**Product**
A torpedo-shaped vehicle that swims by itself, without a cable, and maps the deep sea bed.

**Who needs it and why**
- The mapping group of an ocean research institute. It surveys from ships where crane time is short.
- Two vehicles a year.

**Mission**
- Depth 6,000 m, in sea water down to 2 °C.
- 17 h at 1.5 m/s on its own batteries, at an average of 550 W.
- Turns within a 25 m circle, to run neighbouring survey lines.

**Instruments it must carry**
- All run on a nominal 30 V and take up to 250 W together.
- Multibeam sonar: projector 285 x 88 x 88 mm, receiver 254 x 96 x 88 mm. Both look down and need 130° clear across the track.
- Two sidescan arrays, a sub-bottom sonar, an inertial unit with Doppler log (body 200 mm across, 307 mm tall), and a water probe in the nose.
- Sonar processor: 200 W, must stay dry, 320 mm long, passes through a 146 mm bore.

**Size and handling**
- Hull 533 mm (21 inch) across. The institute's deck cradles take up to 540 mm.
- At most 6 m long and 800 kg in air.
- Splits into sections of at most 2.2 m. The instrument section can be exchanged for another between cruises.
- Lifted by one crane hook: 21 kN upward at the lift point, hanging within 5° of level.
- Recovery line on the nose: 3 kN forward.
- Recharged on deck with the hull closed.

**If something fails**
- It surfaces by itself after a loss of power or of the computer.
- It can be found for 48 h after that, with the main batteries flat.
- Its antennas stand at least 200 mm above the water.

**Maker**
A small marine workshop. It has no series tooling, and two technicians assemble and service the vehicles.

**Design reasoning**

## What 6,000 m asks

The sea presses with 1,025 × 9.81 × 6,000 = 60 MPa. Anything that holds air must resist that, and anything plastic gets shorter. On deck the worst load is the hook's 21 kN.

Drag at 1.5 m/s, with a coefficient of 0.2, is 0.5 × 1,025 × 1.5² × 0.223 m² × 0.2 = 51 N; I allow 52 N. Seventeen hours at 550 W take 9.4 kWh.

## A hull that floods

One dry hull is the obvious layout. In grade 5 titanium at 550 MPa, a 533 mm cylinder needs a wall of about 27 mm and weighs 187 kg per metre. Four metres weigh 750 kg before ends and contents, so the 800 kg limit rules it out.

The hull therefore floods, and its ABS skin only fairs and carries handling loads. A few small housings resist the pressure. About 310 litres of syntactic foam at 0.49 kg/l lift 310 × (1.025 − 0.49) = 166 kg.

## Glass for the cells, titanium for the processor

Eight 1.25 kWh modules give 10 kWh. Their volume alone would fill 1.3 m of a 146 mm titanium tube that by itself sinks by 30 kg. Two 432 mm glass spheres lift 52 kg when empty. The difference equals some 150 litres of foam, so glass wins. Its 14 mm wall sees about 480 MPa, all compression. A third sphere holds the computer, power board and thruster drive.

The processor's 200 W don't suit a sphere: still air at 5 W/m²K over 0.51 m² of glass would run 78 K above it. It gets a titanium tube, 190.5 mm outside, with the sea all round. A wedge lock presses its aluminium bed on 400 cm² of greased bore. In the plain bore the hoop stress is 293 MPa and the equivalent stress 254 MPa. The edges of the lid's ports see about 400 MPa by estimate, so the stock is grade 5, which yields at 830 MPa.

## A skin that shrinks more than its frame

At depth ABS shortens by an estimated 0.6 %, or 11 mm over the midbody. Aluminium rails fixed at both ends would fight that. So the shells space the rings. The fore and mid rails are screwed at their aft ends, and their forward ends slide 14 mm on pins. The half shells also stand 1.5 mm off their rings and slide inward on steel bushes.

At two vehicles a year, the straight shells are routed from sheet and rolled hot. The nose cap and tail shells are thermoformed over plain plugs, and the nose's skirt leans 3° to leave its plug. Rings and bulkhead are milled from 6061 and hard anodised, most frames are routed from HDPE, and small curved fittings are sintered in nylon.

## Three sections, one joint

Nose, midbody and tail meet on a 432 mm pilot with twelve radial M6 screws, driven from outside. Two 8 mm dowels, 448 mm apart, set the angle. One enters a hole and the other a slot with 1 mm of play each way, so any midbody fits any nose and tail. The midbody is the longest section, 1,958 mm with both pilots.

## Hanging from one hook

A 19 mm stainless eye stands 2,640 mm from the nose, between two aluminium frames. Beside its hole the stress is 21,000 / (2 × 20 × 19) = 28 MPa. Four M10 screws take 5.3 kN each, or 90 MPa.

The shells carry the hull's bending, so the midbody's are 12.7 mm thick and the others 8 mm. The side seams pass no shear, and the corners of the mid upper shell bear most. Each corner gets a second bush. An estimated 3.5 kN on one bush presses the ABS with 3,500 / (13.85 × 12.7) = 20 MPa.

The 3 kN nose line pulls 248 mm above the axis. The worst of the cap's sixteen screws then takes about 540 N, or 11 MPa on the ABS.

## Steering with the thruster

Fins lose force with the square of speed: at 0.5 m/s they have a ninth of what they have at 1.5. Instead, propeller and duct swing together ±15° in a double gimbal. At cruise the tilted thrust alone gives 52 × sin 15° = 13 N sideways, and the duct works as a ring-shaped fin.

Two linear actuators push on 80 mm levers. Each motor's 0.6 N m on a 3 mm lead at 42 % gives about 530 N. With both axes at their ends, the swing and the link's slant shorten the working lever to about 42 mm at worst, which leaves 22 N m. Carrying the thruster in air needs at most 10.5 kg × 9.81 × 0.175 m = 18 N m, even with all its mass at the blades. Under 50 % efficiency the screw doesn't run back, so it holds its angle without power.

The propeller needs about 4.5 N m at 300 rpm. A 1.25 N m motor through 10:1 at 90 % gives 11 N m.

## Oil instead of strong seals

A dry drive would have 60 MPa × 314 mm² = 19 kN pushing in its 20 mm shaft, against 52 N of thrust. The actuator rods are also 20 mm. So pod and actuators are full of oil, which a spring-loaded compensator keeps up to 0.5 bar above the sea. Ordinary lip seals and two angular contact bearings then do.

## Looking down

The multibeam heads hang under two decks in the midbody, over open windows in the belly. The tightest view is the receiver's, 65.5° to each side from its flat face. The Doppler log has its own window, the sidescan arrays look through the skin, and the sub-bottom pair partly does. What the ABS costs them in signal is to be measured; too much calls for windows.

## Coming home dead

The vehicle should float with about 35 N to spare. A 10 kg steel weight adds 85 N when it drops. It hangs on a corroding-wire release, and a separate controller with its own battery fires that when the computer's watchdog pulses stop, on a timer, at a depth limit or on an acoustic command. A 3.4 Ah reserve runs the beacon and strobe at 60 mA for 57 h.

## Leads, assembly and service

The packs' power runs down the starboard channel, the instruments' supply and data down the port one, with a wet plug at each joint. The thruster's cable and hose hang slack through one rounded opening in the tail bulkhead.

The spheres are closed under vacuum first. Frames, foam and housings slide onto each section's rails, and its lower shell goes on before the sections are joined. The sections are plugged together and screwed. The tail cone is filled with oil standing on its duct end, so that air leaves through the plugs. Upper shells, nose cap, propeller and duct come last. Stacked steel plates set the trim in a tank.

## Check against the brief

- Depth: to be tested under pressure. The glass is bought for 6,700 m, and the titanium stays under half its yield by estimate.
- 17 h at 1.5 m/s: 10,000 / 550 = 18 h at nominal capacity. Not shown in the cold, as 17 h take 94 % of that. Drag and cold cells to be tested; a shortfall means larger modules.
- Turning circle: not shown. The side force against the hull's turning drag is to be worked out, then tested.
- Instruments: 250 W and 30 V met, 8.3 A on a 15 A fuse. The 130° view holds on paper from the flat faces, but with only half a degree to spare, which 0.3 mm in the receiver's height uses up. So its window must be widened, and the view is to be measured on the first vehicle. The processor should run about 30 K above the water, to be tested.
- Hull: met, 533 mm, and 537 mm at most, over the strip on top of the nose section.
- Length: met, 5,336 mm of 6,000 with the probe's intake.
- Mass: about 700 kg by estimate, to be weighed.
- Sections: met, 1,958 mm of 2,200 and exchangeable.
- Crane and nose line: shown only in part. The eye's 28 MPa, its screws' 90 and the ABS's 20 lie under yields of some 205, 260 in shear and 40. Bending of the upper shell at the eye's slot, and of the nose cap under its fitting, must be worked out before release; proof pulls to be done.
- Hanging level: about 3° by estimate, to be tested.
- Charging with the hull closed: met, through a 110 mm hand hole. At 10 A a pack, a full charge takes about 17 h.
- Surfacing: provided for by two means, to be tested, but not yet with a battery sphere flooded.
- 48 h of beacon: 57 h on capacity. That leaves 15 % for cold and age, so the pack is to be run down at 2 °C, and enlarged if short.
- Antennas: to be tested. With the hull level and its crown about awash, their head stands 243 to 278 mm up, but floating 2° tail down would take some 70 mm of that. The lower end is then at 173 mm, so the mast must be 30 mm longer.

Three weak spots stay open. Buoyancy to spare is small, so every change of instruments needs a new trim. A flooded battery sphere takes in some 22 litres, or 220 N, which is more than dropping the weight gives back. With 35 N to spare it must give 185 N, so it has to grow past 22 kg, with foam to carry it. The allowances for shrinking plastic rest on estimates until a shell has been under pressure.

design.py (build123d, millimetres) builds the pieces and their assembly, and ends with product, the parts list, where each made piece names the folder of its shop programs. Its other words: bodies: what moves as one, the first standing still; joins: how the copies of a body hold; joints: a tree, each at 0 in the pose drawn; loops: pins that close a linkage; couples: gears, screws, belts and cables; cables: drawn only; order: each copy with the way it comes from, and how far; show: about six seconds of the product at work; yearly: how many are made in a year; spec: the ratings, loads, sizes and flows of such a product; drives: what moves each axis; balances: it walks, flies, swims or balances. Part 1 of 5:

FILE: design.py
"""Dorado-class survey AUV, mapping build: a flooded ABS hull on three bolted frames, steered by one ducted propeller in a gimbal.

Stations (x) run aft from the nose; in the product's frame aft is +y and port is +x. Round pieces are built about their own z,
which lies along the hull; angles round the hull count from starboard over the top.
"""
import math
from functools import cache

from build123d import *

# ---- Hull ----
HULL_R = 266.5
SKIN, MID_SKIN = 8, 12.7  # the midbody's shells carry the hull's bending on the crane
SKIN_R, MID_R = HULL_R - SKIN, HULL_R - MID_SKIN
FIT, NOSE_FIT = 0.1, 0.35  # between a shell and what lies against it
# At 6,000 m and 2 C a half shell's radius shrinks 1.4 mm more than its rings'. So it stands off them, and slides inward on flush radial bushes
# that the screws clamp to the metal. On the crane the bushes pass the hull's bending from the rings to the shells
SHELL_GAP, BUSH_HOLE, BUSH_SINK, BUSH_BORE, BUSH_LAND = 1.5, 14, 18, 6.2, 0.3
SHELL_BUSH, MID_BUSH = (13.85, BUSH_SINK, SKIN + SHELL_GAP), (13.85, BUSH_SINK, MID_SKIN + SHELL_GAP)  # shank, cone and length
YOKE_BUSH = (11.5, 17.6, SKIN + SHELL_GAP + 0.1)  # the skin also draws 1.2 mm forward over these, toward the bulkhead
TRIM, SEAM_GAP = 0.3, 0.14  # a shell's edges stand back by this much; degrees between two rolled halves
NOSE_JOINT, MID_JOINT, TAIL_JOINT = 352, 1600, 3530
BAND = 12  # a ring's flange: two of them make a dark band
WRAP_T, WRAP_FROM, WRAP_LEN = 1.5, 3440, 150  # the wide rubber band over the tail joint
AXIS_Z = HULL_R + WRAP_T
NOSE_LEN = NOSE_JOINT - BAND
NOSE_SKIRT, NOSE_DRAFT = 95, 3  # the skirt leans in so that it leaves its tool
NOSE_ARC, NOSE_EDGE = 400, 40
INTAKE_Y, INTAKE_D, INTAKE_OUT, OUTLET_Y, OUTLET_D = 55, 14, 36, 110, 22  # the probe's two ports in the flat
TAPER_X, TAIL_ARC = 4200, 2500
FORE_LEN, MID_LEN = MID_JOINT - NOSE_JOINT - 2 * BAND, TAIL_JOINT - MID_JOINT - 2 * BAND
FORE_SHELL, MID_SHELL = (NOSE_JOINT + BAND + TRIM, FORE_LEN - 2 * TRIM, SKIN), (MID_JOINT + BAND + TRIM, MID_LEN - 2 * TRIM, MID_SKIN)
SCREW_AT = 32  # shell screws, from the middle of a joint
SHELL_ANGLES = [11.25 + 22.5 * k for k in range(16)]
CORNER_BUSH = 4.5  # degrees above the seam: the mid upper shell's corners bear most on the crane, so each has a second bush
CORNER_ANGLES = [CORNER_BUSH, 180 - CORNER_BUSH]
MID_ANGLES = SHELL_ANGLES + CORNER_ANGLES
CONE_ANGLES = [22.5 + 45 * k for k in range(8)]
STRIP_W, STRIP_T = 40, 4  # doublers behind the side seams
RUB_W, RUB_FROM, RUB_LEN = 44, 420, 1120  # the strip on top of the forward section
WINDOW_CORNER = 10
DRAIN_D = 24  # flood holes along the keel
# The empty bay in the nose holds 150 l. Six ports in the cap's keel and six in the shell's, 530 cm2 in all, empty it in about 3 s, as the crane lifts it
NOSE_PORT_D, NOSE_PORT_ANGLES, NOSE_PORT_Z, NOSE_PORT_ARC = 50, (256, 270, 284), 68, 8.5  # one row on the skirt, one so many degrees along the arc
FORE_PORTS = [(x, x + 110, angle, angle + 14) for x in (420, 555, 690) for angle in (73, 93)]
# Openings of the half shells: round ones as (x, angle, d), windows as (x from, x to, angle from, angle to).
VENT_D = 12
FORE_VENTS = [(840, 57, 28), (1320, 57, 28), (670, 20, 16), (1140, 20, 16), *[(x, 160, VENT_D) for x in range(600, 1400, 250)]]
FORE_TOP_WINDOWS = [(850, 930, 104, 116)]
FORE_SLIT = (425, 431, 2, 18)  # below the port seam
FORE_DRAINS = [(x, 90, DRAIN_D) for x in (1050, 1530)] + [(1100, 20, VENT_D)]
MID_DRAINS = [(x, 90, DRAIN_D) for x in (2120, 3290, 3470)]
TAIL_DRAINS = [(x, 90, DRAIN_D) for x in (3600, 3790, 4230, 4700, 4940)]
TAIL_VENTS = [(4240, 90, VENT_D), (4330, 51, VENT_D), (4556, 31, VENT_D)]
CROWN_VENTS = [(x, 90, VENT_D) for x in (3605, 4855)]  # let the air out behind the ring and behind the bulkhead
PROJECTOR_WINDOW = (76, 124)  # degrees round the belly: clear of a 130 degree fan from the whole face
HAND_HOLE_X, HAND_HOLE_D = 4510, 110  # under the charging plug and the aft trim weights

# ---- Rings, rails and frames ----
RING_LEN, WEB_R, SPIGOT_R, MID_SPIGOT_R, SPIGOT_BORE_R = 50, 216, SKIN_R - SHELL_GAP, MID_R - SHELL_GAP, 247
MID_BORE_R, RAIL_POCKET, SOCKET_POCKET_R = 242, (40, 76, 10), 16  # the mid ring's spigot is as thick as the others, and pocketed for rails and trunk sockets
PART_AT = 4  # a module joint parts this far off the middle of its band, toward the midbody
END_BAND, MID_BAND = BAND + PART_AT, BAND - PART_AT
PILOT_R, PILOT_LEN = 205, 18  # the mid ring's pilot, which enters the end ring and takes 12 x M6 from outside
BOLT_R = 232  # two dowels and two connectors a joint
BOLT_ANGLES, DOWEL_ANGLES, TRUNK_ANGLES = [30 * k for k in range(12)], (15, 165), (345, 195)
# Of each pair of dowels one enters a round hole, the other a slot that points at it and takes up 1 mm either way in their distance
JOINT_DOWEL_HOLE, NAV_DOWEL_HOLE, DOWEL_SLOT = 8.03, 8.05, 10
TRUNK_THREAD, TRUNK_NOTCH, CHANNEL_W = (20, 1.5), 29, 26
RAIL, RAIL_W, RAIL_PLAY, RAIL_IN, RAIL_ANGLES = 25.4, 50.8, 0.5, 219.6, (45, 135, 225, 315)
RAIL_R = RAIL_IN + RAIL / 2
# At 6,000 m and 2 C the ABS is 0.6 % shorter, 11 mm over the midbody: the shells space the rings, and the rails' forward ends slide on pins.
RAIL_GAP, RAIL_PIN, RAIL_BORE, RAIL_BUSH = 15, 30, 32, (16, 18, 16, 24, 1)
RAIL_ANODE_X = 440
FRAME_R, PARTITION_R, LIFT_FRAME_R, FRAME_T, RELIEF_D = 246, MID_BORE_R - 1, MID_R - FIT, 20, 8
FRAME_PIN, FRAME_PIN_HOLE = (8, 45), (8.2, 23)  # an HDPE frame draws 1.6 mm away from each rail at depth, so it slides on four radial pins
FRAME_WINDOW, LIFT_WINDOW, WINDOW_FILLET = (320, -96, -30), (320, -88, 85), 20  # width, floor and top
FOAM_T, FOAM_R, FOAM_FLOOR, FOAM_CORNER, THIN_FOAM_T = 90, 252.5, -45, 10, 50
LID_ROOM, LID_MOUTH = 3, 180  # the foam round the sonar lid is open below, for a hand on the plugs
STRIP_ROOM = 5.5  # flats at the sides lie this far inside the skin
FOAM_NOTCH, COLLAR_NOTCH = (RAIL_W + RAIL_PLAY, 209.5), (RAIL_W + 12, 218.5)  # width and floor radius
COLLAR_R, COLLAR_T, COLLAR_SCREW_R, WAIST_SLOT = 250, 90, 230, (40, 190)
POLE_R, POLE_DEPTH, SPHERE_STEP = 136, 48, 15  # room for a sphere where it stands out of its cradle
JOINT_FOAM_R, JOINT_FOAM_T, JOINT_FOAM_SCREW_R = 202, 46, 185
TRIM_WEIGHT, TRIM_WEIGHT_AT, TRIM_STACKS = (80, 12.7), (200, (250, 290)), (3, 2)  # 0.5 kg each, fore and aft; the stacks are set in a tank
CONE_HOLE_R, CONE_SCREW_R, EYE_SLOT = 142, 162, 24
COLLAR_SCREW_HOLE, CONE_SCREW_HOLE = 10, 11  # at depth the collars and the cone's foam draw inward under the washers of their M6 and M8
# Screws that bear on plastic or foam are set to 2 N m with thread locker, on these washers: bore, outside and thickness
WASHERS = {"Foam washer": (6.4, 18, 1.6), "Collar washer": (6.4, 18, 1.6), "Cone washer": (8.4, 24, 2)}
BAY = 4 * FOAM_T + 1
FORE_SLABS, FORE_PARTITION = 3, 1490  # frames are placed by their forward faces
FORE_BAY = FORE_PARTITION - FORE_SLABS * FOAM_T - THIN_FOAM_T - 1
SADDLES = (1663, 1663 + FRAME_T + BAY)
LIFT_X, LIFT_GAP = 2640, 120
LIFT_FRAMES = (LIFT_X - LIFT_GAP / 2 - FRAME_T, LIFT_X + LIFT_GAP / 2)
MID_FRAMES = (LIFT_FRAMES[0] - BAY - FRAME_T, LIFT_FRAMES[1] + FRAME_T + BAY, LIFT_FRAMES[1] + 2 * (FRAME_T + BAY))

# ---- Lift eye and nose fitting ----
EYE_T, EYE_WING, EYE_FOOT, EYE_SCREW_Y = 19.05, 180, 190, (205, 230)
EYE_Y, EYE_R, EYE_HOLE = 305, 42, 44
FITTING_T = 19.05
FITTING_OUTLINE = [(34, 180), (12, 214), (52, 270), (100, 276), (134, 228)]  # x from the nose, height over the axis
FITTING_HOLES = [(70, 248, 22), (36, 217, 12)]
FITTING_SCREWS, BACKING_SPAN, BACKING_H = (23.5, 30.5), (20.5, 33.5), 10  # degrees along the nose's arc
PAD_SPAN, PAD_ROUND, PAD_T, PAD_SEAT = (18.5, 35.5), 28, 14, 2  # under the backing: degrees along the arc and round the hull

# ---- Glass spheres, 17 inch ----
SPHERE_R, GLASS, PORT_TILT, PORT_SEAT = 216, 14, 25, 0.5
BATTERY_PORTS, CONTROLLER_PORTS = (315, 135), (345, 15, 45, 75, 135, 165, 195, 225, 285, 315)  # the last of each is the vacuum port
THRUSTER_PORT = 255
CRADLE_AT, CRADLE_HOLE_R, PAD_R, PAD_CORD, PAD_REBATE = 150, 154, 158, 8, 5
FORE_BATTERY_X, AFT_BATTERY_X, CONTROLLER_X = FORE_BAY - FRAME_T - CRADLE_AT, 3790, 4230
CHASSIS_R, CHASSIS_T, RIM_IN, RIM_H = 194, 6.35, 186, 14
CHASSIS_WAYS, CHASSIS_WAY_D = [(0, 152), (0, -152)], 40
MODULE, MODULE_Y, MODULE_HOLES = (240, 118, 98), 60, [(70, 20), (-70, -20)]
PACK_SWITCH, PACK_SWITCH_AT, PACK_SWITCH_HOLES = (50, 90, 30), (150, 0), (0, 78)
BOARD, BOARD_AT, BOARD_HOLES, BOARD_STANDOFF = (160, 100, 1.6), (0, 35), (150, 90), 15
BOARD_PLUGS = {"aft pack": (68, 24), "fore pack": (68, 0), "pack signals": (-10, 42), "thruster": (14, -41), "sonar": (-10, -41),
               "elevator": (-70, -22), "rudder": (-70, 8), "computer": (-48, 42), "reserve": (4, 42), "switch": (20, 42), "beacon": (35, 42)}
DRIVER, DRIVER_AT, DRIVER_HOLES = (112, 76, 26), (0, -70), (102, 66)
SHUNT, SHUNT_AT, SHUNT_HOLES = (41, 94, 35), (110, -70), (0, 84)
STACK = (96, 90, 68)
STACK_HOLES = [(-42.865, -40.005), (-42.865, 40.005), (42.865, -36.195), (42.865, 37.465)]  # PC/104; the bus lies between the first two
RESERVE, RESERVE_AT, RESERVE_HOLES = (44, 96, 40), (-105, 0), (0, 56)

# ---- Wet connectors, 1/2-20 thread, and 3/4-16 for the thruster ----
PORT_D, PORT_PITCH, PORT_STUD, PORT_NUT = 12.7, 1.27, 22, 6
SOCKET_H, PLUG_END, PLUG_R, ELBOW_Z, ELBOW_END = 24, 62, 12, 44, 32
POWER_D, POWER_PITCH, POWER_STUD, POWER_END, POWER_WAY = 19.05, 1.588, 20, 70, 14
BOOT_D, BOOT_H, BOOT_HOLE = 14, 30, 30  # an instrument's moulded cable entry; the hole passes its plug
TRUNK_END = 30
BARB_END, BLEED_THREAD = 25, (8, 1)

# ---- Sonar housing ----
# Ti-6Al-4V, which yields at 830 MPa: at 6,000 m the bore sees 254 and the edges of the lid's ports about 400, so both bear a proof test at 1.5 times that depth.
TUBE_D, TUBE_BORE, TUBE_LEN, HOUSING_Y = 190.5, 146.05, BAY + 2 * FRAME_T, -70
LID_R, LID_T, LID_SEAT_R, LID_SPIGOT = 117, 38, 74, 26
LID_SCREW_R, LID_KEY_R, LID_PITCH = 85, 110, 30
LID_PORTS = [(k * LID_PITCH, y) for y in (17, -17) for k in range(-2, 3)]
LID_RINGS_Z, RELIEF_AT = (-12, -22), (0, -50)  # two O-rings a lid; the relief valve also takes the vacuum test before a dive
# The processor's 200 W go down its cards into an aluminium bed, which a wedge lock presses on 400 cm2 of greased bore. The sea comes in through the keel
# and stands all round the tube. The cards run about 30 K over the water: 9 in themselves, 2 in the bed, 14 in the wall and 5 outside it.
CAGE_LEN, CAGE_TOP, CAGE_PLATE, CAGE_PANEL, CARD_T, CARD_PITCH = 320, 60, 6, (130, 48), 8, 16
BED_TOP, BED_W, BED_PLAY, BED_SCREW_X, BED_SCREW_PITCH = -44, 110, 0.05, 42, 130
WEDGE, WEDGE_SEAT, WEDGE_SCREW_PITCH = (12.7, 12.8, 300), 6, 120  # as it stands when tightened
JACKET_R, JACKET_MOUTH, JACKET_VENT = 108, 120, (20, 130)  # the water round the tube; width and reach of the air's way through the saddles
JACKET_PORTS = [(x, x + 145, 85, 95) for x in (1705, 1880)]

# ---- Decks and instruments ----
DECK_Z, DECK_T, DECK_W, DECK_SCREW_Y = -110, 12.7, 280, 100
DECKS = (LIFT_FRAMES[0] - BAY / 2, LIFT_FRAMES[1] + FRAME_T + BAY / 2)
# Each hangs under a deck: its place there, its size, and its two screws from its middle.
PROJECTOR = dict(at=(0, 85), size=(285, 88, 88), screws=[(110, 0), (-110, 0)])
RECEIVER = dict(at=(130, 0), size=(96, 254, 88), screws=[(0, 90), (0, -90)])
SOURCE = dict(at=(65, -50), size=(160, 160, 84), screws=[(50, 0), (-50, 0)])
HYDROPHONE = dict(at=(-100, -50), size=(130, 130, 40), screws=[(40, 0), (-40, 0)])
SOURCE_PAD = 3
NAV_AT, NAV_R, NAV_FLANGE_R, NAV_TOP, NAV_FOOT, NAV_BOOT = (-48, 0), 100, 124, 175, -132, 50
NAV_SCREW_R, NAV_FLANGE_T, ARCH_W, ARCH_TOP = 113, 10, 212, 75
SIDESCAN_ANGLES, SIDESCAN_IN, SIDESCAN_W, SIDESCAN_NOTCH = (332, 208), 212, 44, 54
SIDESCAN_LEN = MID_FRAMES[1] + FRAME_T - LIFT_FRAMES[0]
BRACKET, BRACKET_SCREW_R, BRACKET_ANODE = (76, 484, 12.7), 230, (0, -175)
PROBE_R, GAUGE_Y, GAUGE_R, GAUGE_LEN, SENSOR_SCREW, SENSOR_HOLE = 32, -100, 30, 150, 21, 26
LIFT_ANODE = (0, -200)

# ---- Drop weight and its release ----
WEIGHT_R, WEIGHT_H, WEIGHT_Z, LUG_R, LUG_H, LUG_PIN = 56, 128, -118, 15, 21, 12
RELEASE, RELEASE_PITCH, RELEASE_SLOT = (25.4, 9.5, 19), 20.3, 10  # the corroding-wire release, for 1/4 inch bolts
MOUNT_W, MOUNT_H, MOUNT_SCREWS = 50, 46, [(15, -101), (-15, -101)]
WEIGHT_WINDOW = (-64, 130)  # across the belly; a hand reaches the release's bolt from starboard
TIMER_AT, TIMER_R, TIMER_LEN, TIMER_FLAT, TIMER_PORTS, TIMER_SCREW = (100, -165), 30, 105, 27, (35, 75), 15  # the release unit

# ---- On top of the tail ----
MODEM_X, MODEM_R, MODEM_H, MODEM_SADDLE, MODEM_SCREW = 4030, 52, 80, 8, 30
RADOME_X, RADOME, RADOME_SCREW = 4430, (240, 110, 26), 85
REED_AT, REED_R, POCKET_H = -15, 7, 15
MAST_X, MAST_R, MAST_H, MAST_FOOT, MAST_SCREW, MAST_SEAT = 4630, 14, 320, (104, 52, 45), 36, 15
LEAD_HOLE, SADDLE_GAP = 2 * PLUG_R + 1, 0.15  # each lead passes with its plug on

# ---- Gimbal, from its centre ----
GIMBAL_X, STEER = 5060, 15
YOKE_T, YOKE_BORE_R, YOKE_FLAT = 38, 80, 71.25
TAIL_END = GIMBAL_X + YOKE_T / 2
GIMBAL_R, GIMBAL_BORE_R, GIMBAL_T, GIMBAL_FLAT, GIMBAL_CHEEK = 72, 57, 25, 70, 46.75
PIN_D, PIN_LEN, PIN_GROOVE_AT, PIN_GROOVE = 12, 34, 21.5, (10, 5.4)
PIVOT_BUSH = (12, 14, 8, 20, 1)  # bore, outside, seated length, flange, flange thickness
STAY_R, STAY_D, BULKHEAD_T = 89, 15.875, 15
LEVER, HORN_Z, LINK, BALL_W = 80, -60, 105, 18
STEER_ANGLES = (0, 270)  # the rudder's actuator lies to starboard, the elevator's below
CABLE_WAY, CABLE_WAY_AT, CABLE_WAY_EDGE = (98, 104, 22), (-6, 14), 5  # the pod's cable and hose swing clear of it with both axes at their ends
BULKHEAD_FLOOD = (138, 50)
COMPENSATOR_AT, COMPENSATOR_R, COMPENSATOR_LEN, COMPENSATOR_SCREW = (-100, 0), 40, 150, 25
COMPENSATOR_BARBS = [(0, -22), (0, 22), (22, 0)]
ANODE_AT, ANODE_R, ANODE_H = (0, 100), 25, 14
RING_ANODE_AT = (-59.5, 17)  # the bushes insulate the gimbal ring, so it has its own

# ---- Actuator, from the bulkhead's forward face ----
LEAD, ROD_OUT, ROD_IN = 3, 29, 20  # Tr12 x 3; both axes at their ends together ask for 26.6 out and 17.1 in, the hard stops lie two degrees further
BARREL_R, BARREL_NOSE_R, CAVITY_R, CARTRIDGE_R, BARREL_SCREW_R, CAN_SCREW_R = 31, 19, 21, 23, 25.5, 27
WIPER, ROD_SEAL, ROD_BUSH = (20, 30, 5), (20, 28, 5), (20, 23, 15, 30, 1.5)
GLAND_Z, GLAND_END, GLAND_BORE, BARREL_NOSE = 10, BULKHEAD_T + WIPER[2], 20.4, 13  # the gland closes the rod seal's groove, and holds the wiper
SEAL_Z, SEAL_LEAD = GLAND_Z - ROD_SEAL[2] - 1, 20  # the seal goes into its bore and onto the rod over cones of so many degrees
CAVITY_Z = SEAL_Z - ROD_BUSH[2]
NUT_Z, NUT_LEN, NUT_STUD = CAVITY_Z - ROD_BUSH[4] - ROD_OUT, 25, (18, 10)
PLATE_Z, PLATE_T, MOTOR_MOUNT_T = NUT_Z - NUT_LEN - ROD_IN, 15, 24
THRUST_Z = PLATE_Z - PLATE_T
GEAR_MOTOR_Z = THRUST_Z - MOTOR_MOUNT_T
CAN_SPIGOT, CAN_FLANGE, CAN_BORE_R, CAN_DEPTH, CAN_END = 10, 8, 19.5, 120, 14
BARREL_END = GEAR_MOTOR_Z - CAN_SPIGOT
CAN_Z = GEAR_MOTOR_Z - CAN_DEPTH - CAN_END
GUIDE_R, GUIDE_Z, GUIDE_LEN, OIL_PORT_Z, GRUB_Z = 17.5, CAVITY_Z + 6, 100, -50, GEAR_MOTOR_Z + 12
ROD_R, ROD_TIP, ROD_HOLLOW = 9.98, GLAND_END + ROD_IN + 2, (12.5, 50)
ROD_VENT_D, ROD_VENT_Z = 4, NUT_Z + 3  # lets out the 1.3 ml/s of oil that the screw displaces in the rod; it never reaches the seal
CLEVIS_W, CLEVIS_EAR, CLEVIS_BASE, CLEVIS_PIN = 22, 7, 8, 30
GEAR_MOTOR_R, GEAR_LEN, MOTOR_LEN, ENCODER_LEN, GEAR_MOTOR_SCREW_R = 18, 33, 57, 12, 14
ROD_END_LEN, ROD_END_THREAD = 36, 16
SCREW_BEARING, SCREW_COLLAR_R, LOCK_NUT, CAN_BLEED_R = (15, 28, 7), 9, (21, 5), 15.5  # 6902; its M15 x 1 nut passes over the Tr12
BULKHEAD_X = GIMBAL_X + HORN_Z - LINK - CLEVIS_PIN - ROD_TIP
STAY_LEN = GIMBAL_X - YOKE_T / 2 - BULKHEAD_X - BULKHEAD_T

# ---- Pod, from the gimbal's centre ----
POD_R, COLLAR_POD_R, COLLAR_POD_W, TRUNNION = 45, 50, 30, 45.5
CAP_Z, POD_Z, POD_END, CARRIER_Z, CARRIER_END = -72, -48, 92, 66, 149
CAP_SPIGOT, CAP_SCREW_R, HORN_FLAT = 9, 40, 43.5
CAP_SOCKET, CAP_OIL, CAP_BLEED = (25, 100), (22, 175), (27, 225)  # radius and angle
STATOR_R, STATOR_Z, STATOR_LEN, AIR_GAP_R, ROTOR_BORE_R, END_TURNS = 35, -8, 18, 25.5, 20, 5
WALL_Z, GEARBOX_Z, GEARBOX_R, GEARBOX_LEN, GEARBOX_SCREW_R, GEAR_RATIO = 2, 12, 30, 48, 25, 10
GEARBOX_PILOT, OIL_ROOM_R, OIL_WAY_R, OIL_WAY_D, DRUM_WAY_R, DRUM_WAY_D = 4, 36, 32.4, 4, 13.5, 7
INPUT_D, OUTPUT_D, STUB = 11, 14, 18
CARRIER_SEAT_R, CARRIER_SCREW_Z, CARRIER_BLEED_Z = 38, 84, 98
CARRIER_STEP_R, CARRIER_STEP_Z = 39, 79  # the O-ring passes the screw holes in the wider bore
MAIN_BEARING, MAIN_Z, SHAFT_SEAL, CIRCLIP = (20, 47, 14), 106, (20, 35, 7), (49.5, 1.75, 1.85)
SHOULDER_Z = MAIN_Z + 2 * MAIN_BEARING[2]
SHAFT_Z = GEARBOX_Z + GEARBOX_LEN + STUB + 1
COUPLING_R, COUPLING_LEN = 14, 2 * STUB
ROTOR_BEARING, WAVE_WASHER = (12, 28, 8), (23, 27.6, 0.3, 1.4)  # 6001; the washer's bore, outside, sheet and working height
POD_ANODE, POD_ANODE_AT = (25, 10), (24, 315)
HUB_Z, HUB_LEN, HUB_R, HUB_BORE, SHAFT_END, SPINNER_LEN = 151, 48, 35, 16, 218, 41
HUB_MID, SPINNER_SCREW_R, SPINNER_SEAT = HUB_Z + HUB_LEN / 2, 24, 16

# ---- Duct and propeller ----
DUCT_Z, DUCT_CREST, DUCT_END = 100, 148, 235
DUCT_R, DUCT_BORE_R, DUCT_LIP, DUCT_TRAIL = 186, 168.5, (175, 181), 3
STRUT_ANGLES, STRUT_Z, STRUT_CHORD, STRUT_T = RAIL_ANGLES, 106, 42, 16
STRUT_SCREWS, STRUT_SEAT_R, STRUT_SEAT_D = (119, 135), 174.5, 11  # along the pod; the radius and size of their heads' seats
# The duct's screws, at 5 N m, clamp steel sleeves that stand in the carrier, so they keep their preload when the plastic shrinks 0.8 mm along them
SLEEVE_D, SLEEVE_WALL, SLEEVE_FOOT_R, SLEEVE_SEAT_D, DUCT_HOLE, STRUT_HOLE = 9.525, 1.65, POD_R - 1.5, 9.6, 9.7, 9.8
TIP_R, PROP_PITCH, BLADE_SCREW, BLADE_ROOT = DUCT_BORE_R - 2.5, 380, 42, 119.2  # three blades
BLADE_ROWS = [(38, 54, 12), (70, 64, 9), (105, 72, 7), (140, 70, 5), (170, 60, 3.5)]  # radius, chord, thickness

# ---- Standard threads and heads ----
PITCH = {3: 0.5, 4: 0.7, 5: 0.8, 6: 1, 8: 1.25, 10: 1.5, 12: 1.75, PORT_D: PORT_PITCH, POWER_D: POWER_PITCH}
CLEAR = {3: 3.4, 4: 4.5, 5: 5.5, 6: 6.6, 8: 9, 10: 11}
HEAD = {3: 5.5, 4: 7, 5: 8.5, 6: 10, 8: 13, 10: 16}
KEY = {3: 2.5, 4: 3, 5: 4, 6: 5, 8: 6, 10: 8}
CSK = 2.24  # ISO 10642 head over the thread's diameter
LEAD_IN, PRESS = 0.5, 0.02
EDGE_BREAK = 0.4  # on the cut edges that a hand or sling meets
O_RINGS = {2: (1.55, 2.7), 3.5: (2.75, 4.3)}  # cord: groove depth and width
UP, DOWN = (Align.CENTER, Align.CENTER, Align.MIN), (Align.CENTER, Align.CENTER, Align.MAX)
FLIP = Rot(180, 0, 0)


# ======== Places and small features ========

def sin(degrees):
    return math.sin(math.radians(degrees))


def cos(degrees):
    return math.cos(math.radians(degrees))


def tan(degrees):
    return math.tan(math.radians(degrees))


def polar(r, angle):
    return r * cos(angle), r * sin(angle)


def around(r, angles, z=0):
    """Places on a circle, z along the axis and x pointing outward."""
    return [Rot(0, 0, a) * Pos(r, 0, z) for a in angles]


def radial(r, angles, z=0, lean=0):
    """Places on a circle whose z points outward, leaning toward +z."""
    return [p * Rot(0, 90 - lean, 0) for p in around(r, angles, z)]


def up(places, z):
    return [p * Pos(0, 0, z) for p in places]


def corners(size, at=(0, 0)):
    return sorted({(at[0] + i * size[0] / 2, at[1] + j * size[1] / 2) for i in (-1, 1) for j in (-1, 1)})


def tail_slope(x):
    return math.degrees(math.asin(max(x - TAPER_X, 0) / TAIL_ARC))


def tail_r(x, depth=0):
    """Radius of the tail at x, that far under the skin."""
    return HULL_R - TAIL_ARC + math.sqrt((TAIL_ARC - depth) ** 2 - max(x - TAPER_X, 0) ** 2)


def on_tail(x, angles, origin=0):
    """Places square on the tail's skin, for a piece whose own origin lies at x = origin."""
    return radial(tail_r(x), angles, x - origin, tail_slope(x))


def on_skirt(angles):
    """The nose cap's screws, from its rim with z forward."""
    z = SCREW_AT - BAND
    return radial(HULL_R - z * sin(NOSE_DRAFT) / cos(NOSE_DRAFT), angles, z, NOSE_DRAFT)


def on_sphere(r, angles):
    return [Rot(0, 0, a) * Rot(0, PORT_TILT, 0) * Pos(0, 0, r) for a in angles]


def half_section(*points):
    """What is revolved about z, from (r, z) corners; a third number chamfers that corner."""
    outline = []
    for before, p, after in zip(points[-1:] + points[:-1], points, points[1:] + points[:1]):
        here = Vector(p[:2])
        outline += [here + (Vector(q[:2]) - here).normalized() * p[2] for q in (before, after)] if len(p) > 2 else [here]
    with BuildSketch(Plane.XZ) as section:
        Polygon(*outline, align=None)
    return section.sketch


def groove(r, z, cord):
    """Corners of an O-ring's groove in a spigot of radius r, from z upward."""
    depth, width = O_RINGS[cord]
    return (r, z), (r - depth, z), (r - depth, z + width), (r, z + width)


def foil(chord, thick, plane):
    """A blade's section about its mid-chord, nose toward -x, with a blunt trailing edge."""
    steps = [(1 - cos(22.5 * k)) / 2 for k in range(1, 9)]
    side = [(chord * (s - 0.5), thick * (1.48 * s ** 0.5 - 0.63 * s - 1.76 * s ** 2 + 1.42 * s ** 3 - 0.51 * s ** 4) + 0.6 * s) for s in steps]
    with BuildSketch(plane) as section:
        with BuildLine():
            edge = Spline(*side[::-1], (-chord / 2, 0), *[(x, -y) for x, y in side])
            Line(edge @ 1, edge @ 0)
        make_face()
    return section.sketch


def drilled(places, d, depth):
    with Locations(*places):
        Hole(d / 2, depth)


def tapped(places, d, depth):
    """Blind threads: the tap drill runs three pitches deeper."""
    with Locations(*places):
        Hole(d / 2, depth)
        Hole(round(d - PITCH[d], 1) / 2, depth + 3 * PITCH[d])


def sunk(places, d, depth):
    """The cone starts just above the face, so that it also clears a curved one."""
    with Locations(*[(p if isinstance(p, Location) else Pos(*p)) * Pos(0, 0, LEAD_IN) for p in places]):
        CounterSinkHole(CLEAR[d] / 2, CSK * d / 2 + LEAD_IN, depth + LEAD_IN, 90)


def bush_seats(places, depth):
    """Countersunk holes for the shells' bushes."""
    with Locations(*up(places, LEAD_IN)):
        CounterSinkHole(BUSH_HOLE / 2, BUSH_SINK / 2 + LEAD_IN, depth + LEAD_IN, 90)


def bleed_port(place, depth):
    """For a taper plug, with the tap drill running on through the wall."""
    d, pitch = BLEED_THREAD
    drilled([place], d, d + 2 * pitch)
    drilled([place], d - pitch, depth)


def hexagon(flats, z, height, mode=Mode.ADD):
    with BuildSketch(Plane.XY.offset(z)) as outline:
        RegularPolygon(flats / 2, 6, major_radius=False)
    extrude(outline.sketch, height, mode=mode)


def keyseat(place, width, length, depth):
    """A round-ended keyway whose floor lies at the place, along its x."""
    with BuildSketch(Plane(place)) as outline:
        SlotOverall(length, width)
    extrude(outline.sketch, depth + 1, mode=Mode.SUBTRACT)


# ======== Skin ========

NOSE_CENTRE = (HULL_R - NOSE_SKIRT * sin(NOSE_DRAFT) / cos(NOSE_DRAFT) - NOSE_ARC * cos(NOSE_DRAFT), NOSE_SKIRT - NOSE_ARC * sin(NOSE_DRAFT))
FITTING_CENTRE = (NOSE_LEN - NOSE_CENTRE[1], NOSE_CENTRE[0])  # the same point, by x from the nose and height


def skirt_r(z, depth=0):
    return HULL_R - (z * sin(NOSE_DRAFT) + depth) / cos(NOSE_DRAFT)


def nose_section(depth, past=0):
    """The nose that far under its skin, running past the rim."""
    arc, top = NOSE_ARC - depth, NOSE_LEN - depth
    rim, start = (skirt_r(-past, depth), -past), Vector(NOSE_CENTRE) + Vector(polar(arc, NOSE_DRAFT))
    edge = (NOSE_CENTRE[0] + math.sqrt(arc ** 2 - (top - NOSE_CENTRE[1]) ** 2), top)
    with BuildSketch(Plane.XZ) as section:
        with BuildLine():
            Polyline(edge, (0, top), (0, -past), rim, start)
            RadiusArc(start, edge, -arc)
        make_face()
        fillet(section.vertices().group_by(Axis.Y)[-1].sort_by(Axis.X)[-1], NOSE_EDGE - depth)
    return section.sketch


def tail_section(depth, past=0):
    """The tail that far under its skin, from its forward rim, running past both ends."""
    origin = TAIL_JOINT + BAND
    shoulder, end = (HULL_R - depth, TAPER_X - origin), (tail_r(TAIL_END + past, depth), TAIL_END + past - origin)
    with BuildSketch(Plane.XZ) as section:
        with BuildLine():
            Polyline(end, (0, end[1]), (0, -past), (shoulder[0], -past), shoulder)
            TangentArc(shoulder, end, tangent=(0, 1))
        make_face()
    return section.sketch


def on_nose_arc(r, angle):
    """A place on the nose's centre plane, by x from the nose and height, whose z points into the hull."""
    way = Vector(-sin(angle), cos(angle))
    return Plane(Vector(FITTING_CENTRE) + way * r, x_dir=(0, 0, 1), z_dir=-way).location


CAP_FROM_SIDE = Plane((0, 0, NOSE_LEN), x_dir=(0, 0, -1), z_dir=(1, 0, 0)).location


@cache
def make_nose_cap():
    with BuildPart() as cap:
        revolve((nose_section(0, past=-TRIM) - nose_section(SKIN, past=1)).rotate(Axis.Z, 225), Axis.Z)
        sunk(on_skirt(SHELL_ANGLES), 6, 2 * SKIN)
        drilled([(0, INTAKE_Y, NOSE_LEN)], INTAKE_D + 2, 2 * SKIN)
        drilled([(0, OUTLET_Y, NOSE_LEN)], OUTLET_D, 2 * SKIN)
        drilled([CAP_FROM_SIDE * on_nose_arc(NOSE_ARC, a) for a in FITTING_SCREWS], CLEAR[8], 2 * SKIN)
        drilled(radial(skirt_r(2 * SCREW_AT), [90], 2 * SCREW_AT, NOSE_DRAFT), VENT_D, 2 * SKIN)  # lets the air out
        r, z, _ = Vector(NOSE_CENTRE) + Vector(polar(NOSE_ARC, NOSE_PORT_ARC))
        drilled(radial(skirt_r(NOSE_PORT_Z), NOSE_PORT_ANGLES, NOSE_PORT_Z, NOSE_DRAFT) + radial(r, NOSE_PORT_ANGLES, z, NOSE_PORT_ARC), NOSE_PORT_D, 2 * SKIN)
    return cap.part


def half_shell(start, length, skin, holes=(), windows=(), corner_angles=()):
    """A half shell as it lies on top; a lower one is turned over about the axis."""
    bore, screws = HULL_R - skin, SCREW_AT - BAND - TRIM
    with BuildPart() as shell:
        revolve(half_section((bore, 0), (HULL_R, 0), (HULL_R, length), (bore, length)).rotate(Axis.Z, SEAM_GAP / 2), Axis.Z, 180 - SEAM_GAP)
        for x0, x1, a0, a1 in windows:
            cut = half_section((bore - 1, x0 - start), (HULL_R + 1, x0 - start), (HULL_R + 1, x1 - start), (bore - 1, x1 - start))
            revolve(cut.rotate(Axis.Z, a0), Axis.Z, a1 - a0, mode=Mode.SUBTRACT)
            if x1 - x0 > 2 * WINDOW_CORNER:
                fillet(shell.edges(Select.LAST).filter_by(GeomType.LINE).filter_by(lambda e: abs(e.length - skin) < 0.01), WINDOW_CORNER)
        for z in (screws, length - screws):
            bush_seats(radial(HULL_R, [*SHELL_ANGLES[:8], *corner_angles], z), 2 * skin)
        for x, angle, d in holes:
            drilled(radial(HULL_R, [angle], x - start), d, 2 * skin)
    return shell.part


def belly_window(x, y, length, width):
    """The window under something that hangs at (x, y) in the midbody."""
    return (x - length / 2, x + length / 2, *(round(math.degrees(math.acos(-side / MID_R))) for side in (y - width / 2, y + width / 2)))


MID_TOP_WINDOWS = [(LIFT_X - EYE_WING - 8, LIFT_X + EYE_WING + 8, 87.4, 92.6)]
MID_BELLY_WINDOWS = [
    *JACKET_PORTS,
    (*[DECKS[0] + PROJECTOR["at"][0] + end * (PROJECTOR["size"][0] / 2 + WINDOW_CORNER) for end in (-1, 1)], *PROJECTOR_WINDOW),
    belly_window(LIFT_X, sum(WEIGHT_WINDOW) / 2, 2 * WEIGHT_R + 16, WEIGHT_WINDOW[1] - WEIGHT_WINDOW[0]),
    belly_window(DECKS[1] + NAV_AT[0], 0, 2 * NAV_R, 2 * NAV_R),
    belly_window(DECKS[1] + RECEIVER["at"][0], 0, RECEIVER["size"][0], RECEIVER["size"][1] + 22),
]


@cache
def make_fore_upper_shell():
    return half_shell(*FORE_SHELL, FORE_VENTS, FORE_TOP_WINDOWS)


@cache
def make_fore_lower_shell():
    return half_shell(*FORE_SHELL, FORE_DRAINS, [FORE_SLIT, *FORE_PORTS])


@cache
def make_mid_upper_shell():
    return half_shell(*MID_SHELL, windows=MID_TOP_WINDOWS, corner_angles=CORNER_ANGLES)


@cache
def make_mid_lower_shell():
    return half_shell(*MID_SHELL, MID_DRAINS, MID_BELLY_WINDOWS)


def under_skin(x, origin):
    """Where a screw goes out through the top of the tail."""
    return on_tail(x, [90], origin)[0] * Pos(0, 0, -SKIN) * FLIP


BULKHEAD_SCREW_X, YOKE_SCREW_X = BULKHEAD_X + BULKHEAD_T / 2 + 3, GIMBAL_X + 3
MODEM_SCREWS = [MODEM_X - MODEM_SCREW, MODEM_X + MODEM_SCREW]
INSERT_SCREWS = [RADOME_X - RADOME_SCREW, RADOME_X + RADOME_SCREW, MAST_X - MAST_SCREW, MAST_X + MAST_SCREW]
HAND_HOLE = radial(tail_r(HAND_HOLE_X), [90], HAND_HOLE_X - TAIL_JOINT - BAND)[0]
LEAD_HOLES = [MODEM_X, RADOME_X + REED_AT, MAST_X]


def tail_shell(holes, screws=()):
    origin = TAIL_JOINT + BAND
    with BuildPart() as shell:
        revolve(tail_section(0, past=-TRIM) - tail_section(SKIN, past=1), Axis.Z, 180)
        split(bisect_by=Plane.XZ.offset(-TRIM), keep=Keep.BOTTOM)
        bush_seats(on_tail(TAIL_JOINT + SCREW_AT, SHELL_ANGLES[:8], origin), 2 * SKIN)
        for x in (BULKHEAD_SCREW_X, YOKE_SCREW_X):
            bush_seats(on_tail(x, CONE_ANGLES[:4], origin), 2 * SKIN)
        for x, angle, d in holes:
            drilled(on_tail(x, [angle], origin), d, 2 * SKIN)
        for x in screws:
            sunk([under_skin(x, origin)], 5, 2 * SKIN)
    return shell.part


@cache
def make_tail_upper_shell():
    return tail_shell([(x, 90, LEAD_HOLE) for x in LEAD_HOLES] + TAIL_VENTS + CROWN_VENTS, MODEM_SCREWS + INSERT_SCREWS)


@cache
def make_tail_lower_shell():
    with BuildPart() as shell:
        add(tail_shell(TAIL_DRAINS))
        drilled([HAND_HOLE], HAND_HOLE_D, 4 * SKIN)
    return shell.part


def flush_bush(shank_d, cone_d, length):
    """Its head lies on z = 0, in the skin's face, and is countersunk for its screw."""
    r, cone, bore, sink = shank_d / 2, cone_d / 2, BUSH_BORE / 2, CSK * 6 / 2
    with BuildPart() as bush:
        revolve(half_section((bore, -length), (r, -length, 0.3), (r, r - cone), (cone - BUSH_LAND, -BUSH_LAND), (cone - BUSH_LAND, 0), (sink, 0), (bore, bore - sink)), Axis.Z)
    return bush.part


@cache
def make_shell_bush():
    return flush_bush(*SHELL_BUSH)


@cache
def make_mid_bush():
    return flush_bush(*MID_BUSH)


@cache
def make_yoke_bush():
    return flush_bush(*YOKE_BUSH)


def strip(r, thick, width, length):
    """Sheet bent to the hull, centred on +x."""
    span = math.degrees(width / (r + thick / 2))
    with BuildPart() as bent:
        revolve(half_section((r, 0), (r + thick, 0), (r + thick, length), (r, length)).rotate(Axis.Z, -span / 2), Axis.Z, span)
    return bent.part


STRIP_RS, STRIP_END = [r - FIT - STRIP_T for r in (SKIN_R, MID_R, SKIN_R)], RING_LEN + 2
STRIP_LENS = (MID_JOINT - NOSE_JOINT - 2 * STRIP_END, TAIL_JOINT - MID_JOINT - 2 * STRIP_END, TAPER_X - TAIL_JOINT - STRIP_END)
WRAP_W = 2 * math.pi * (HULL_R + WRAP_T / 2) - 1


@cache
def make_fore_seam_strip():
    return strip(STRIP_RS[0], STRIP_T, STRIP_W, STRIP_LENS[0])


@cache
def make_mid_seam_strip():
    return strip(STRIP_RS[1], STRIP_T, STRIP_W, STRIP_LENS[1])


@cache
def make_tail_seam_strip():
    return strip(STRIP_RS[2], STRIP_T, STRIP_W, STRIP_LENS[2])


@cache
def make_rub_strip():
    return strip(HULL_R + FIT, STRIP_T, RUB_W, RUB_LEN)


@cache
def make_joint_wrap():
    return strip(HULL_R, WRAP_T, WRAP_W, WRAP_LEN)


@cache
def make_nose_fitting():
    with BuildPart() as fitting:
        with BuildSketch() as side:
            Polygon(*FITTING_OUTLINE[::-1], align=None)
            fillet(side.vertices().sort_by(Axis.Y)[1:].filter_by(lambda v: v.X < FITTING_OUTLINE[-1][0]), 12)
            with Locations(FITTING_CENTRE):
                Circle(NOSE_ARC + SADDLE_GAP, mode=Mode.SUBTRACT)
            for x, y, d in FITTING_HOLES:
                with Locations((x, y)):
                    Circle(d / 2, mode=Mode.SUBTRACT)
        extrude(amount=FITTING_T / 2, both=True)
        tapped([on_nose_arc(NOSE_ARC, a) for a in FITTING_SCREWS], 8, 17)
    return fitting.part


PAD_ARC = NOSE_ARC - SKIN - SADDLE_GAP
BACKING_R = PAD_ARC - PAD_T + PAD_SEAT


def nose_band(r, thick, span):
    """A strip inside that radius of the nose's arc, by x from the nose and height."""
    with BuildSketch() as band:
        with BuildLine():
            arcs = [CenterArc(FITTING_CENTRE, arc, 90 + span[0], span[1] - span[0]) for arc in (r, r - thick)]
            for end in (0, 1):
                Line(arcs[0] @ end, arcs[1] @ end)
        make_face()
    return band.sketch


@cache
def make_fitting_pad():
    """Spreads a sideways pull on the line over 110 mm of the skin."""
    with BuildPart() as pad:
        revolve(nose_band(PAD_ARC, PAD_T, PAD_SPAN).rotate(Axis.X, -PAD_ROUND / 2), Axis.X, PAD_ROUND)
        extrude(nose_band(BACKING_R, PAD_T, (PAD_SPAN[0] - 1, PAD_SPAN[1] + 1)), FITTING_T / 2 + TRIM, both=True, mode=Mode.SUBTRACT)
        drilled([on_nose_arc(PAD_ARC, a) for a in FITTING_SCREWS], CLEAR[8], 2 * PAD_T)
    return pad.part


@cache
def make_fitting_backing():
    with BuildPart() as backing:
        extrude(nose_band(BACKING_R, BACKING_H, BACKING_SPAN), FITTING_T / 2, both=True)
        drilled([on_nose_arc(BACKING_R, a) for a in FITTING_SCREWS], CLEAR[8], 2 * BACKING_H)
    return backing.part


def skin_under(x):
    """The tail, as seen by a piece that stands on its top at x; that piece's x points forward."""
    return on_tail(x, [90], TAIL_JOINT + BAND)[0].inverse() * Solid.revolve(tail_section(-SADDLE_GAP).face(), 180, Axis.Z)


def insert_seats(x, spread):
    return [on_tail(x, [90])[0].inverse() * under_skin(x + s, 0) * Pos(0, 0, -SKIN - 1) for s in (-spread, spread)]


@cache
def make_modem_saddle():
    with BuildPart() as saddle:
        with Locations((0, 0, MODEM_SADDLE)):
            Cylinder(MODEM_R + 2, 2 * MODEM_SADDLE, align=DOWN)
        add(skin_under(MODEM_X), mode=Mode.SUBTRACT)
        drilled(corners((2 * MODEM_SCREW, 0)), CLEAR[5], 2 * MODEM_SADDLE)
        drilled([(0, 0)], LEAD_HOLE, 2 * MODEM_SADDLE)
    return saddle.part


@cache
def make_radome():
    length, width, height = RADOME
    with BuildPart() as radome:
        with BuildSketch(Plane.XY.offset(-10)):
            SlotOverall(length, width)
        extrude(amount=height + 10, taper=12)
        fillet(radome.edges().group_by(Axis.Z)[-1], 16)
        add(skin_under(RADOME_X), mode=Mode.SUBTRACT)
        drilled([(-REED_AT, 0)], 2 * REED_R + 0.4, POCKET_H)
        drilled(insert_seats(RADOME_X, RADOME_SCREW), 6, 13)
    return radome.part


@cache
def make_mast_foot():
    length, width, height = MAST_FOOT
    with BuildPart() as foot:
        for z, a, b in ((-6, length / 2, width / 2), (14, length / 2 - 5, width / 2 - 2), (height, MAST_R + 8, MAST_R + 5)):
            with BuildSketch(Plane.XY.offset(z)):
                Ellipse(a, b)
        loft()
        add(skin_under(MAST_X), mode=Mode.SUBTRACT)
        drilled([(0, 0, height)], 2 * MAST_R + 0.4, height - MAST_SEAT)
        drilled([(0, 0)], LEAD_HOLE, height)
        drilled(insert_seats(MAST_X, MAST_SCREW), 6, 13)
    return foot.part


# ======== Frames ========

def module_ring(band, web, spigot, recess, *bore, bushes=SHELL_ANGLES):
    """Starts half of a module joint: the mating face lies on z = 0, the shells' bushes stand on the spigot."""
    length = band + RING_LEN - BAND
    revolve(half_section(*bore, (HULL_R, 0, EDGE_BREAK), (HULL_R, band, EDGE_BREAK), (spigot, band), (spigot, length, LEAD_IN), (recess, length), (recess, web)), Axis.Z)
    sunk([p * FLIP for p in around(RAIL_R, RAIL_ANGLES)], 10, web)
    drilled(radial(spigot, bushes, band + SCREW_AT - BAND), 6, BAND)


JOINT_SCREWS = radial(HULL_R, BOLT_ANGLES, END_BAND / 2)


def mid_ring_recess():
    with BuildSketch(Plane.XY.offset(BAND)) as recess:
        Circle(MID_BORE_R)
        with Locations(*around(SPIGOT_BORE_R - RAIL_POCKET[0] / 2, RAIL_ANGLES)):
            RectangleRounded(*RAIL_POCKET)
        with Locations(*around(BOLT_R, TRUNK_ANGLES)):
            Circle(SOCKET_POCKET_R)
    return recess.sketch


@cache
def make_mid_ring():
    with BuildPart() as ring:
        module_ring(MID_BAND, BAND, MID_SPIGOT_R, MID_BORE_R, (PILOT_R, BAND), (PILOT_R, -PILOT_LEN), (WEB_R - FIT, -PILOT_LEN, 1), (WEB_R - FIT, 0), bushes=MID_ANGLES)
        extrude(mid_ring_recess(), RING_LEN, mode=Mode.SUBTRACT)
        drilled(around(BOLT_R, DOWEL_ANGLES), 8 - PRESS, BAND)
        drilled(around(BOLT_R, TRUNK_ANGLES), TRUNK_THREAD[0], BAND)
        drilled(radial(WEB_R, BOLT_ANGLES, -END_BAND / 2), 6, BAND)
    return ring.part


def end_ring_bore():
    """Open notches pass the trunk plugs, which are mated before the joint is closed."""
    with BuildSketch() as bore:
        Circle(WEB_R)
        with Locations(*around(BOLT_R - 20, TRUNK_ANGLES)):
            SlotCenterToCenter(40, TRUNK_NOTCH)
    return bore.sketch


def dowel_slot(place, other, width):
    """For the dowel at that place; it points at the other one."""
    with BuildSketch(Plane(place.position, x_dir=other.position - place.position, z_dir=(0, 0, 1))) as slot:
        SlotOverall(DOWEL_SLOT, width)
    return slot.sketch


END_DOWELS = around(BOLT_R, DOWEL_ANGLES)


@cache
def make_end_ring():
    with BuildPart() as ring:
        module_ring(END_BAND, END_BAND, SPIGOT_R, SPIGOT_BORE_R, (WEB_R, END_BAND), (WEB_R, 0))
        extrude(end_ring_bore(), END_BAND, mode=Mode.SUBTRACT)
        drilled(END_DOWELS[1:], JOINT_DOWEL_HOLE, END_BAND)
        extrude(dowel_slot(*END_DOWELS, JOINT_DOWEL_HOLE), END_BAND, mode=Mode.SUBTRACT)
        sunk(JOINT_SCREWS, 6, HULL_R - WEB_R + 1)
    return ring.part

@cache
def make_nose_ring():
    """z points forward, into the nose cap."""
    under = SKIN + NOSE_FIT
    with BuildPart() as ring:
        revolve(half_section((WEB_R, -BAND), (SPIGOT_BORE_R, -BAND), (SPIGOT_BORE_R, -RING_LEN), (SPIGOT_R, -RING_LEN, LEAD_IN), (SPIGOT_R, -BAND),
                             (HULL_R, -BAND, EDGE_BREAK), (HULL_R, BAND, EDGE_BREAK), (skirt_r(0, under), BAND), (skirt_r(RING_LEN - BAND, under), RING_LEN),
                             (SPIGOT_BORE_R, RING_LEN), (SPIGOT_BORE_R, 0), (WEB_R, 0)), Axis.Z)
        drilled(around(BRACKET_SCREW_R, (90, 270)), 8, BAND)
        sunk(around(RAIL_R, RAIL_ANGLES), 10, BAND)
        drilled(radial(SPIGOT_R, SHELL_ANGLES, -SCREW_AT), 6, BAND)
        drilled([Pos(0, 0, BAND) * p * Pos(0, 0, -SKIN) for p in on_skirt(SHELL_ANGLES)], 6, BAND)
    return ring.part


def cradles(x):
    return x - CRADLE_AT - FRAME_T, x + CRADLE_AT


# Each module's rails: where they start, their length, and the frames that they carry.
RAILS = [(NOSE_JOINT + BAND + RAIL_GAP, FORE_LEN - RAIL_GAP, [*cradles(FORE_BATTERY_X), FORE_PARTITION]),
         (MID_JOINT + END_BAND + RAIL_GAP, MID_LEN - 2 * PART_AT - RAIL_GAP, sorted([*SADDLES, *LIFT_FRAMES, *MID_FRAMES])),
         (TAIL_JOINT + BAND, cradles(CONTROLLER_X)[1] + FRAME_T - TAIL_JOINT - BAND, [*cradles(AFT_BATTERY_X), *cradles(CONTROLLER_X)])]
SCREWED_FRAMES = [*LIFT_FRAMES, *RAILS[2][2]]  # these are aluminium, like the rails
PINNED_FRAMES = [x for _, _, frames in RAILS for x in frames if x not in SCREWED_FRAMES]
RAIL_ANODE = radial(RAIL / 2, [180], RAIL_ANODE_X - RAILS[0][0])[0]


def rail(start, length, frames, slides=True):
    """Starts a rail: one end is screwed to a ring, the other is free or holds the bush for its pin."""
    Box(RAIL, RAIL_W, length, align=UP)
    for x in frames:
        place = radial(RAIL / 2, [0], x + FRAME_T / 2 - start)
        if x in SCREWED_FRAMES:
            sunk(place, 6, RAIL)
        else:
            drilled(place, FRAME_PIN[0] - PRESS, RAIL)
    tapped([Pos(0, 0, length) if slides else FLIP], 10, 26)
    if slides:
        drilled([FLIP], RAIL_BUSH[1], RAIL_BORE)


@cache
def make_fore_rail():
    with BuildPart() as bar:
        rail(*RAILS[0])
        drilled([RAIL_ANODE], 8, RAIL)
    return bar.part


@cache
def make_mid_rail():
    with BuildPart() as bar:
        rail(*RAILS[1])
    return bar.part


@cache
def make_tail_rail():
    with BuildPart() as bar:
        rail(*RAILS[2], slides=False)
    return bar.part


@cache
def make_rail_pin():
    r = RAIL_BUSH[0] / 2 - 0.05
    with BuildPart() as pin:
        revolve(half_section((5, 0), (r, 0), (r, RAIL_PIN, 1), (5, RAIL_PIN)), Axis.Z)  # tapped M10 right through
    return pin.part


def notch(angles, width, floor, corner=0):
    """Cuts notches into the rim of the open sketch."""
    with Locations(*around(floor + 40, angles)):
        if corner:
            RectangleRounded(80, width, corner, mode=Mode.SUBTRACT)
        else:
            Rectangle(80, width, mode=Mode.SUBTRACT)


def channels(angles):
    with Locations(*around(BOLT_R + 20, angles)):
        SlotCenterToCenter(40, CHANNEL_W, mode=Mode.SUBTRACT)


def disc(r, skin):
    """Starts an outline inside that skin, clear of its seam strips."""
    Circle(r)
    Rectangle(2 * (skin - STRIP_ROOM), 3 * r, mode=Mode.INTERSECT)


def frame_outline(ways=TRUNK_ANGLES, sidescans=False, r=FRAME_R):
    with BuildSketch() as outline:
        disc(r, MID_R)
        notch(RAIL_ANGLES, RAIL_W + RAIL_PLAY, RAIL_IN)
        channels(ways)
        if sidescans:
            notch(SIDESCAN_ANGLES, SIDESCAN_NOTCH, SIDESCAN_IN, 4.5)
    return outline.sketch


def frame_window(width, floor, top):
    """The way for the cables over the decks."""
    with BuildSketch() as window:
        with Locations((0, (floor + top) / 2)):
            RectangleRounded(width, top - floor, WINDOW_FILLET)
    return window.sketch


def frame_plate(outline, screwed=False):
    """Starts a frame: the plate, the reliefs in its rail notches, and the holes for the rails' pins or screws."""
    extrude(outline, FRAME_T)
    drilled([p * Pos(0, side * (RAIL_W + RAIL_PLAY) / 2) for p in around(RAIL_IN, RAIL_ANGLES) for side in (-1, 1)], RELIEF_D, FRAME_T)
    if screwed:
        tapped(radial(RAIL_IN, RAIL_ANGLES, FRAME_T / 2), 6, 22)
    else:
        drilled(radial(RAIL_IN, RAIL_ANGLES, FRAME_T / 2), *FRAME_PIN_HOLE)


DECK_SCREWS = corners((2 * DECK_SCREW_Y, 0), (0, DECK_Z - DECK_T / 2))
LIFT_SCREWS, COLLAR_SCREWS = [(0, y) for y in EYE_SCREW_Y], around(COLLAR_SCREW_R, (20, 160, 270))
TIMER_SCREWS = corners((2 * TIMER_SCREW, 0))
JOINT_FOAM_SCREWS, TRIM_SCREWS = around(JOINT_FOAM_SCREW_R, (90, 210, 330)), around(*TRIM_WEIGHT_AT)


@cache
def make_frame():
    with BuildPart() as frame:
        frame_plate(frame_outline(sidescans=True))
        extrude(frame_window(*FRAME_WINDOW), FRAME_T, mode=Mode.SUBTRACT)
        sunk([(*p, FRAME_T) for p in DECK_SCREWS], 6, FRAME_T)
        tapped(radial(SIDESCAN_IN, SIDESCAN_ANGLES, FRAME_T / 2), 6, 16)
    return frame.part


@cache
def make_partition():
    with BuildPart() as partition:
        frame_plate(frame_outline(r=PARTITION_R))
        drilled(JOINT_FOAM_SCREWS, 6, FRAME_T)
    return partition.part


@cache
def lift_frame_blank():
    with BuildPart() as blank:
        frame_plate(frame_outline(sidescans=True, r=LIFT_FRAME_R), screwed=True)
        extrude(frame_window(*LIFT_WINDOW), FRAME_T, mode=Mode.SUBTRACT)
    return blank.part


@cache
def make_lift_frame():
    """z points away from the lift eye. Its rim bears on the upper shell, which takes the crane's pull to the rings."""
    with BuildPart() as frame:
        add(lift_frame_blank())
        chamfer(frame.faces().filter_by(Plane.XY).edges(), EDGE_BREAK)
        sunk([(*p, FRAME_T) for p in LIFT_SCREWS], 10, FRAME_T)
        sunk([(*p, FRAME_T) for p in MOUNT_SCREWS + corners((2 * TIMER_SCREW, 0), TIMER_AT)], 6, FRAME_T)
        drilled([LIFT_ANODE], 8, FRAME_T)
        sunk([Pos(*p) * FLIP for p in DECK_SCREWS], 6, FRAME_T)
        tapped(radial(SIDESCAN_IN, SIDESCAN_ANGLES, FRAME_T / 2), 6, 16)
    return frame.part


def saddle_bore():
    width, reach = JACKET_VENT
    with BuildSketch() as bore:
        with Locations((0, HOUSING_Y)):
            Circle((TUBE_D + 1) / 2)
        with Locations((0, HOUSING_Y + reach / 2)):
            SlotOverall(reach, width, rotation=90)
    return bore.sketch


@cache
def make_saddle():
    with BuildPart() as saddle:
        frame_plate(frame_outline())
        extrude(saddle_bore(), FRAME_T, mode=Mode.SUBTRACT)
        drilled(corners((2 * LID_KEY_R, 0), (0, HOUSING_Y)), 6, FRAME_T)
    return saddle.part


def cradle_plate(screwed=False):
    """z points at the sphere, which bears on a rubber cord in the rebate."""
    with BuildPart() as cradle:
        frame_plate(frame_outline((*TRUNK_ANGLES, 90)), screwed)
        Hole(CRADLE_HOLE_R)
        drilled([(0, 0, FRAME_T)], 2 * PAD_R + PAD_CORD, PAD_REBATE)
        drilled(COLLAR_SCREWS, 6, FRAME_T)
        drilled(TRIM_SCREWS, 8, FRAME_T)
    return cradle.part


@cache
def make_fore_cradle():
    return cradle_plate()


@cache
def make_tail_cradle():
    """In aluminium: the tail's rails have no ring at their far ends, so their cradles tie them together."""
    return cradle_plate(screwed=True)


@cache
def make_trim_weight():
    with BuildPart() as weight:
        Cylinder(TRIM_WEIGHT[0] / 2, TRIM_WEIGHT[1], align=UP)
        Hole(CLEAR[8] / 2)
    return weight.part


def foam_outline(floor=None):
    with BuildSketch() as outline:
        disc(FOAM_R, MID_R)
        notch(RAIL_ANGLES, *FOAM_NOTCH, FOAM_CORNER)
        if floor is None:
            channels(TRUNK_ANGLES)
        else:
            split(bisect_by=Plane.XZ.offset(-floor), keep=Keep.BOTTOM)
    return outline.sketch


def collar_outline(r, notches):
    with BuildSketch() as outline:
        disc(r, SKIN_R)
        notch(RAIL_ANGLES, *notches, FOAM_CORNER)
        channels((*TRUNK_ANGLES, 90))
    return outline.sketch


@cache
def make_full_foam():
    with BuildPart() as foam:
        extrude(foam_outline(), FOAM_T)
    return foam.part


@cache
def make_thin_foam():
    with BuildPart() as foam:
        extrude(foam_outline(), THIN_FOAM_T)
    return foam.part


def sphere_steps(near, depth):
    """A hollow that follows a sphere in steps, from a face that far off its centre: radius and depth of each."""
    return [(round(math.sqrt((SPHERE_R + 2) ** 2 - (near + top) ** 2)), min(top + SPHERE_STEP, depth)) for top in range(0, depth, SPHERE_STEP)]


COLLAR_STEPS, POLE_STEPS = sphere_steps(CRADLE_AT - COLLAR_T, COLLAR_T), sphere_steps(CRADLE_AT + FRAME_T, POLE_DEPTH)


@cache
def make_pole_foam():
    with BuildPart() as foam:
        extrude(foam_outline(), FOAM_T)
        for r, depth in POLE_STEPS:
            drilled([(0, 0, FOAM_T)], 2 * r, depth)
    return foam.part


@cache
def make_joint_foam():
    """Fills a module joint inside its rings, and stays clear of the sonar housing when the shells shrink."""
    with BuildPart() as foam:
        Cylinder(JOINT_FOAM_R, JOINT_FOAM_T, align=UP)
        drilled(JOINT_FOAM_SCREWS, 7, JOINT_FOAM_T)
    return foam.part


LID_FOAM_X = SADDLES[1] + FRAME_T + 0.5
LID_FOAM_T = (MID_FRAMES[0] - 0.5 - LID_FOAM_X) / 2


def open_foam(r, mouth, thick):
    """Lies round the sonar housing, and is open to the keel."""
    with BuildPart() as foam:
        with BuildSketch():
            add(foam_outline())
            with Locations((0, HOUSING_Y)):
                Circle(r, mode=Mode.SUBTRACT)
                Rectangle(mouth, FOAM_R, align=(Align.CENTER, Align.MAX), mode=Mode.SUBTRACT)
        extrude(amount=thick)
    return foam.part


@cache
def make_lid_foam():
    return open_foam(LID_R + LID_ROOM, LID_MOUTH, LID_FOAM_T)
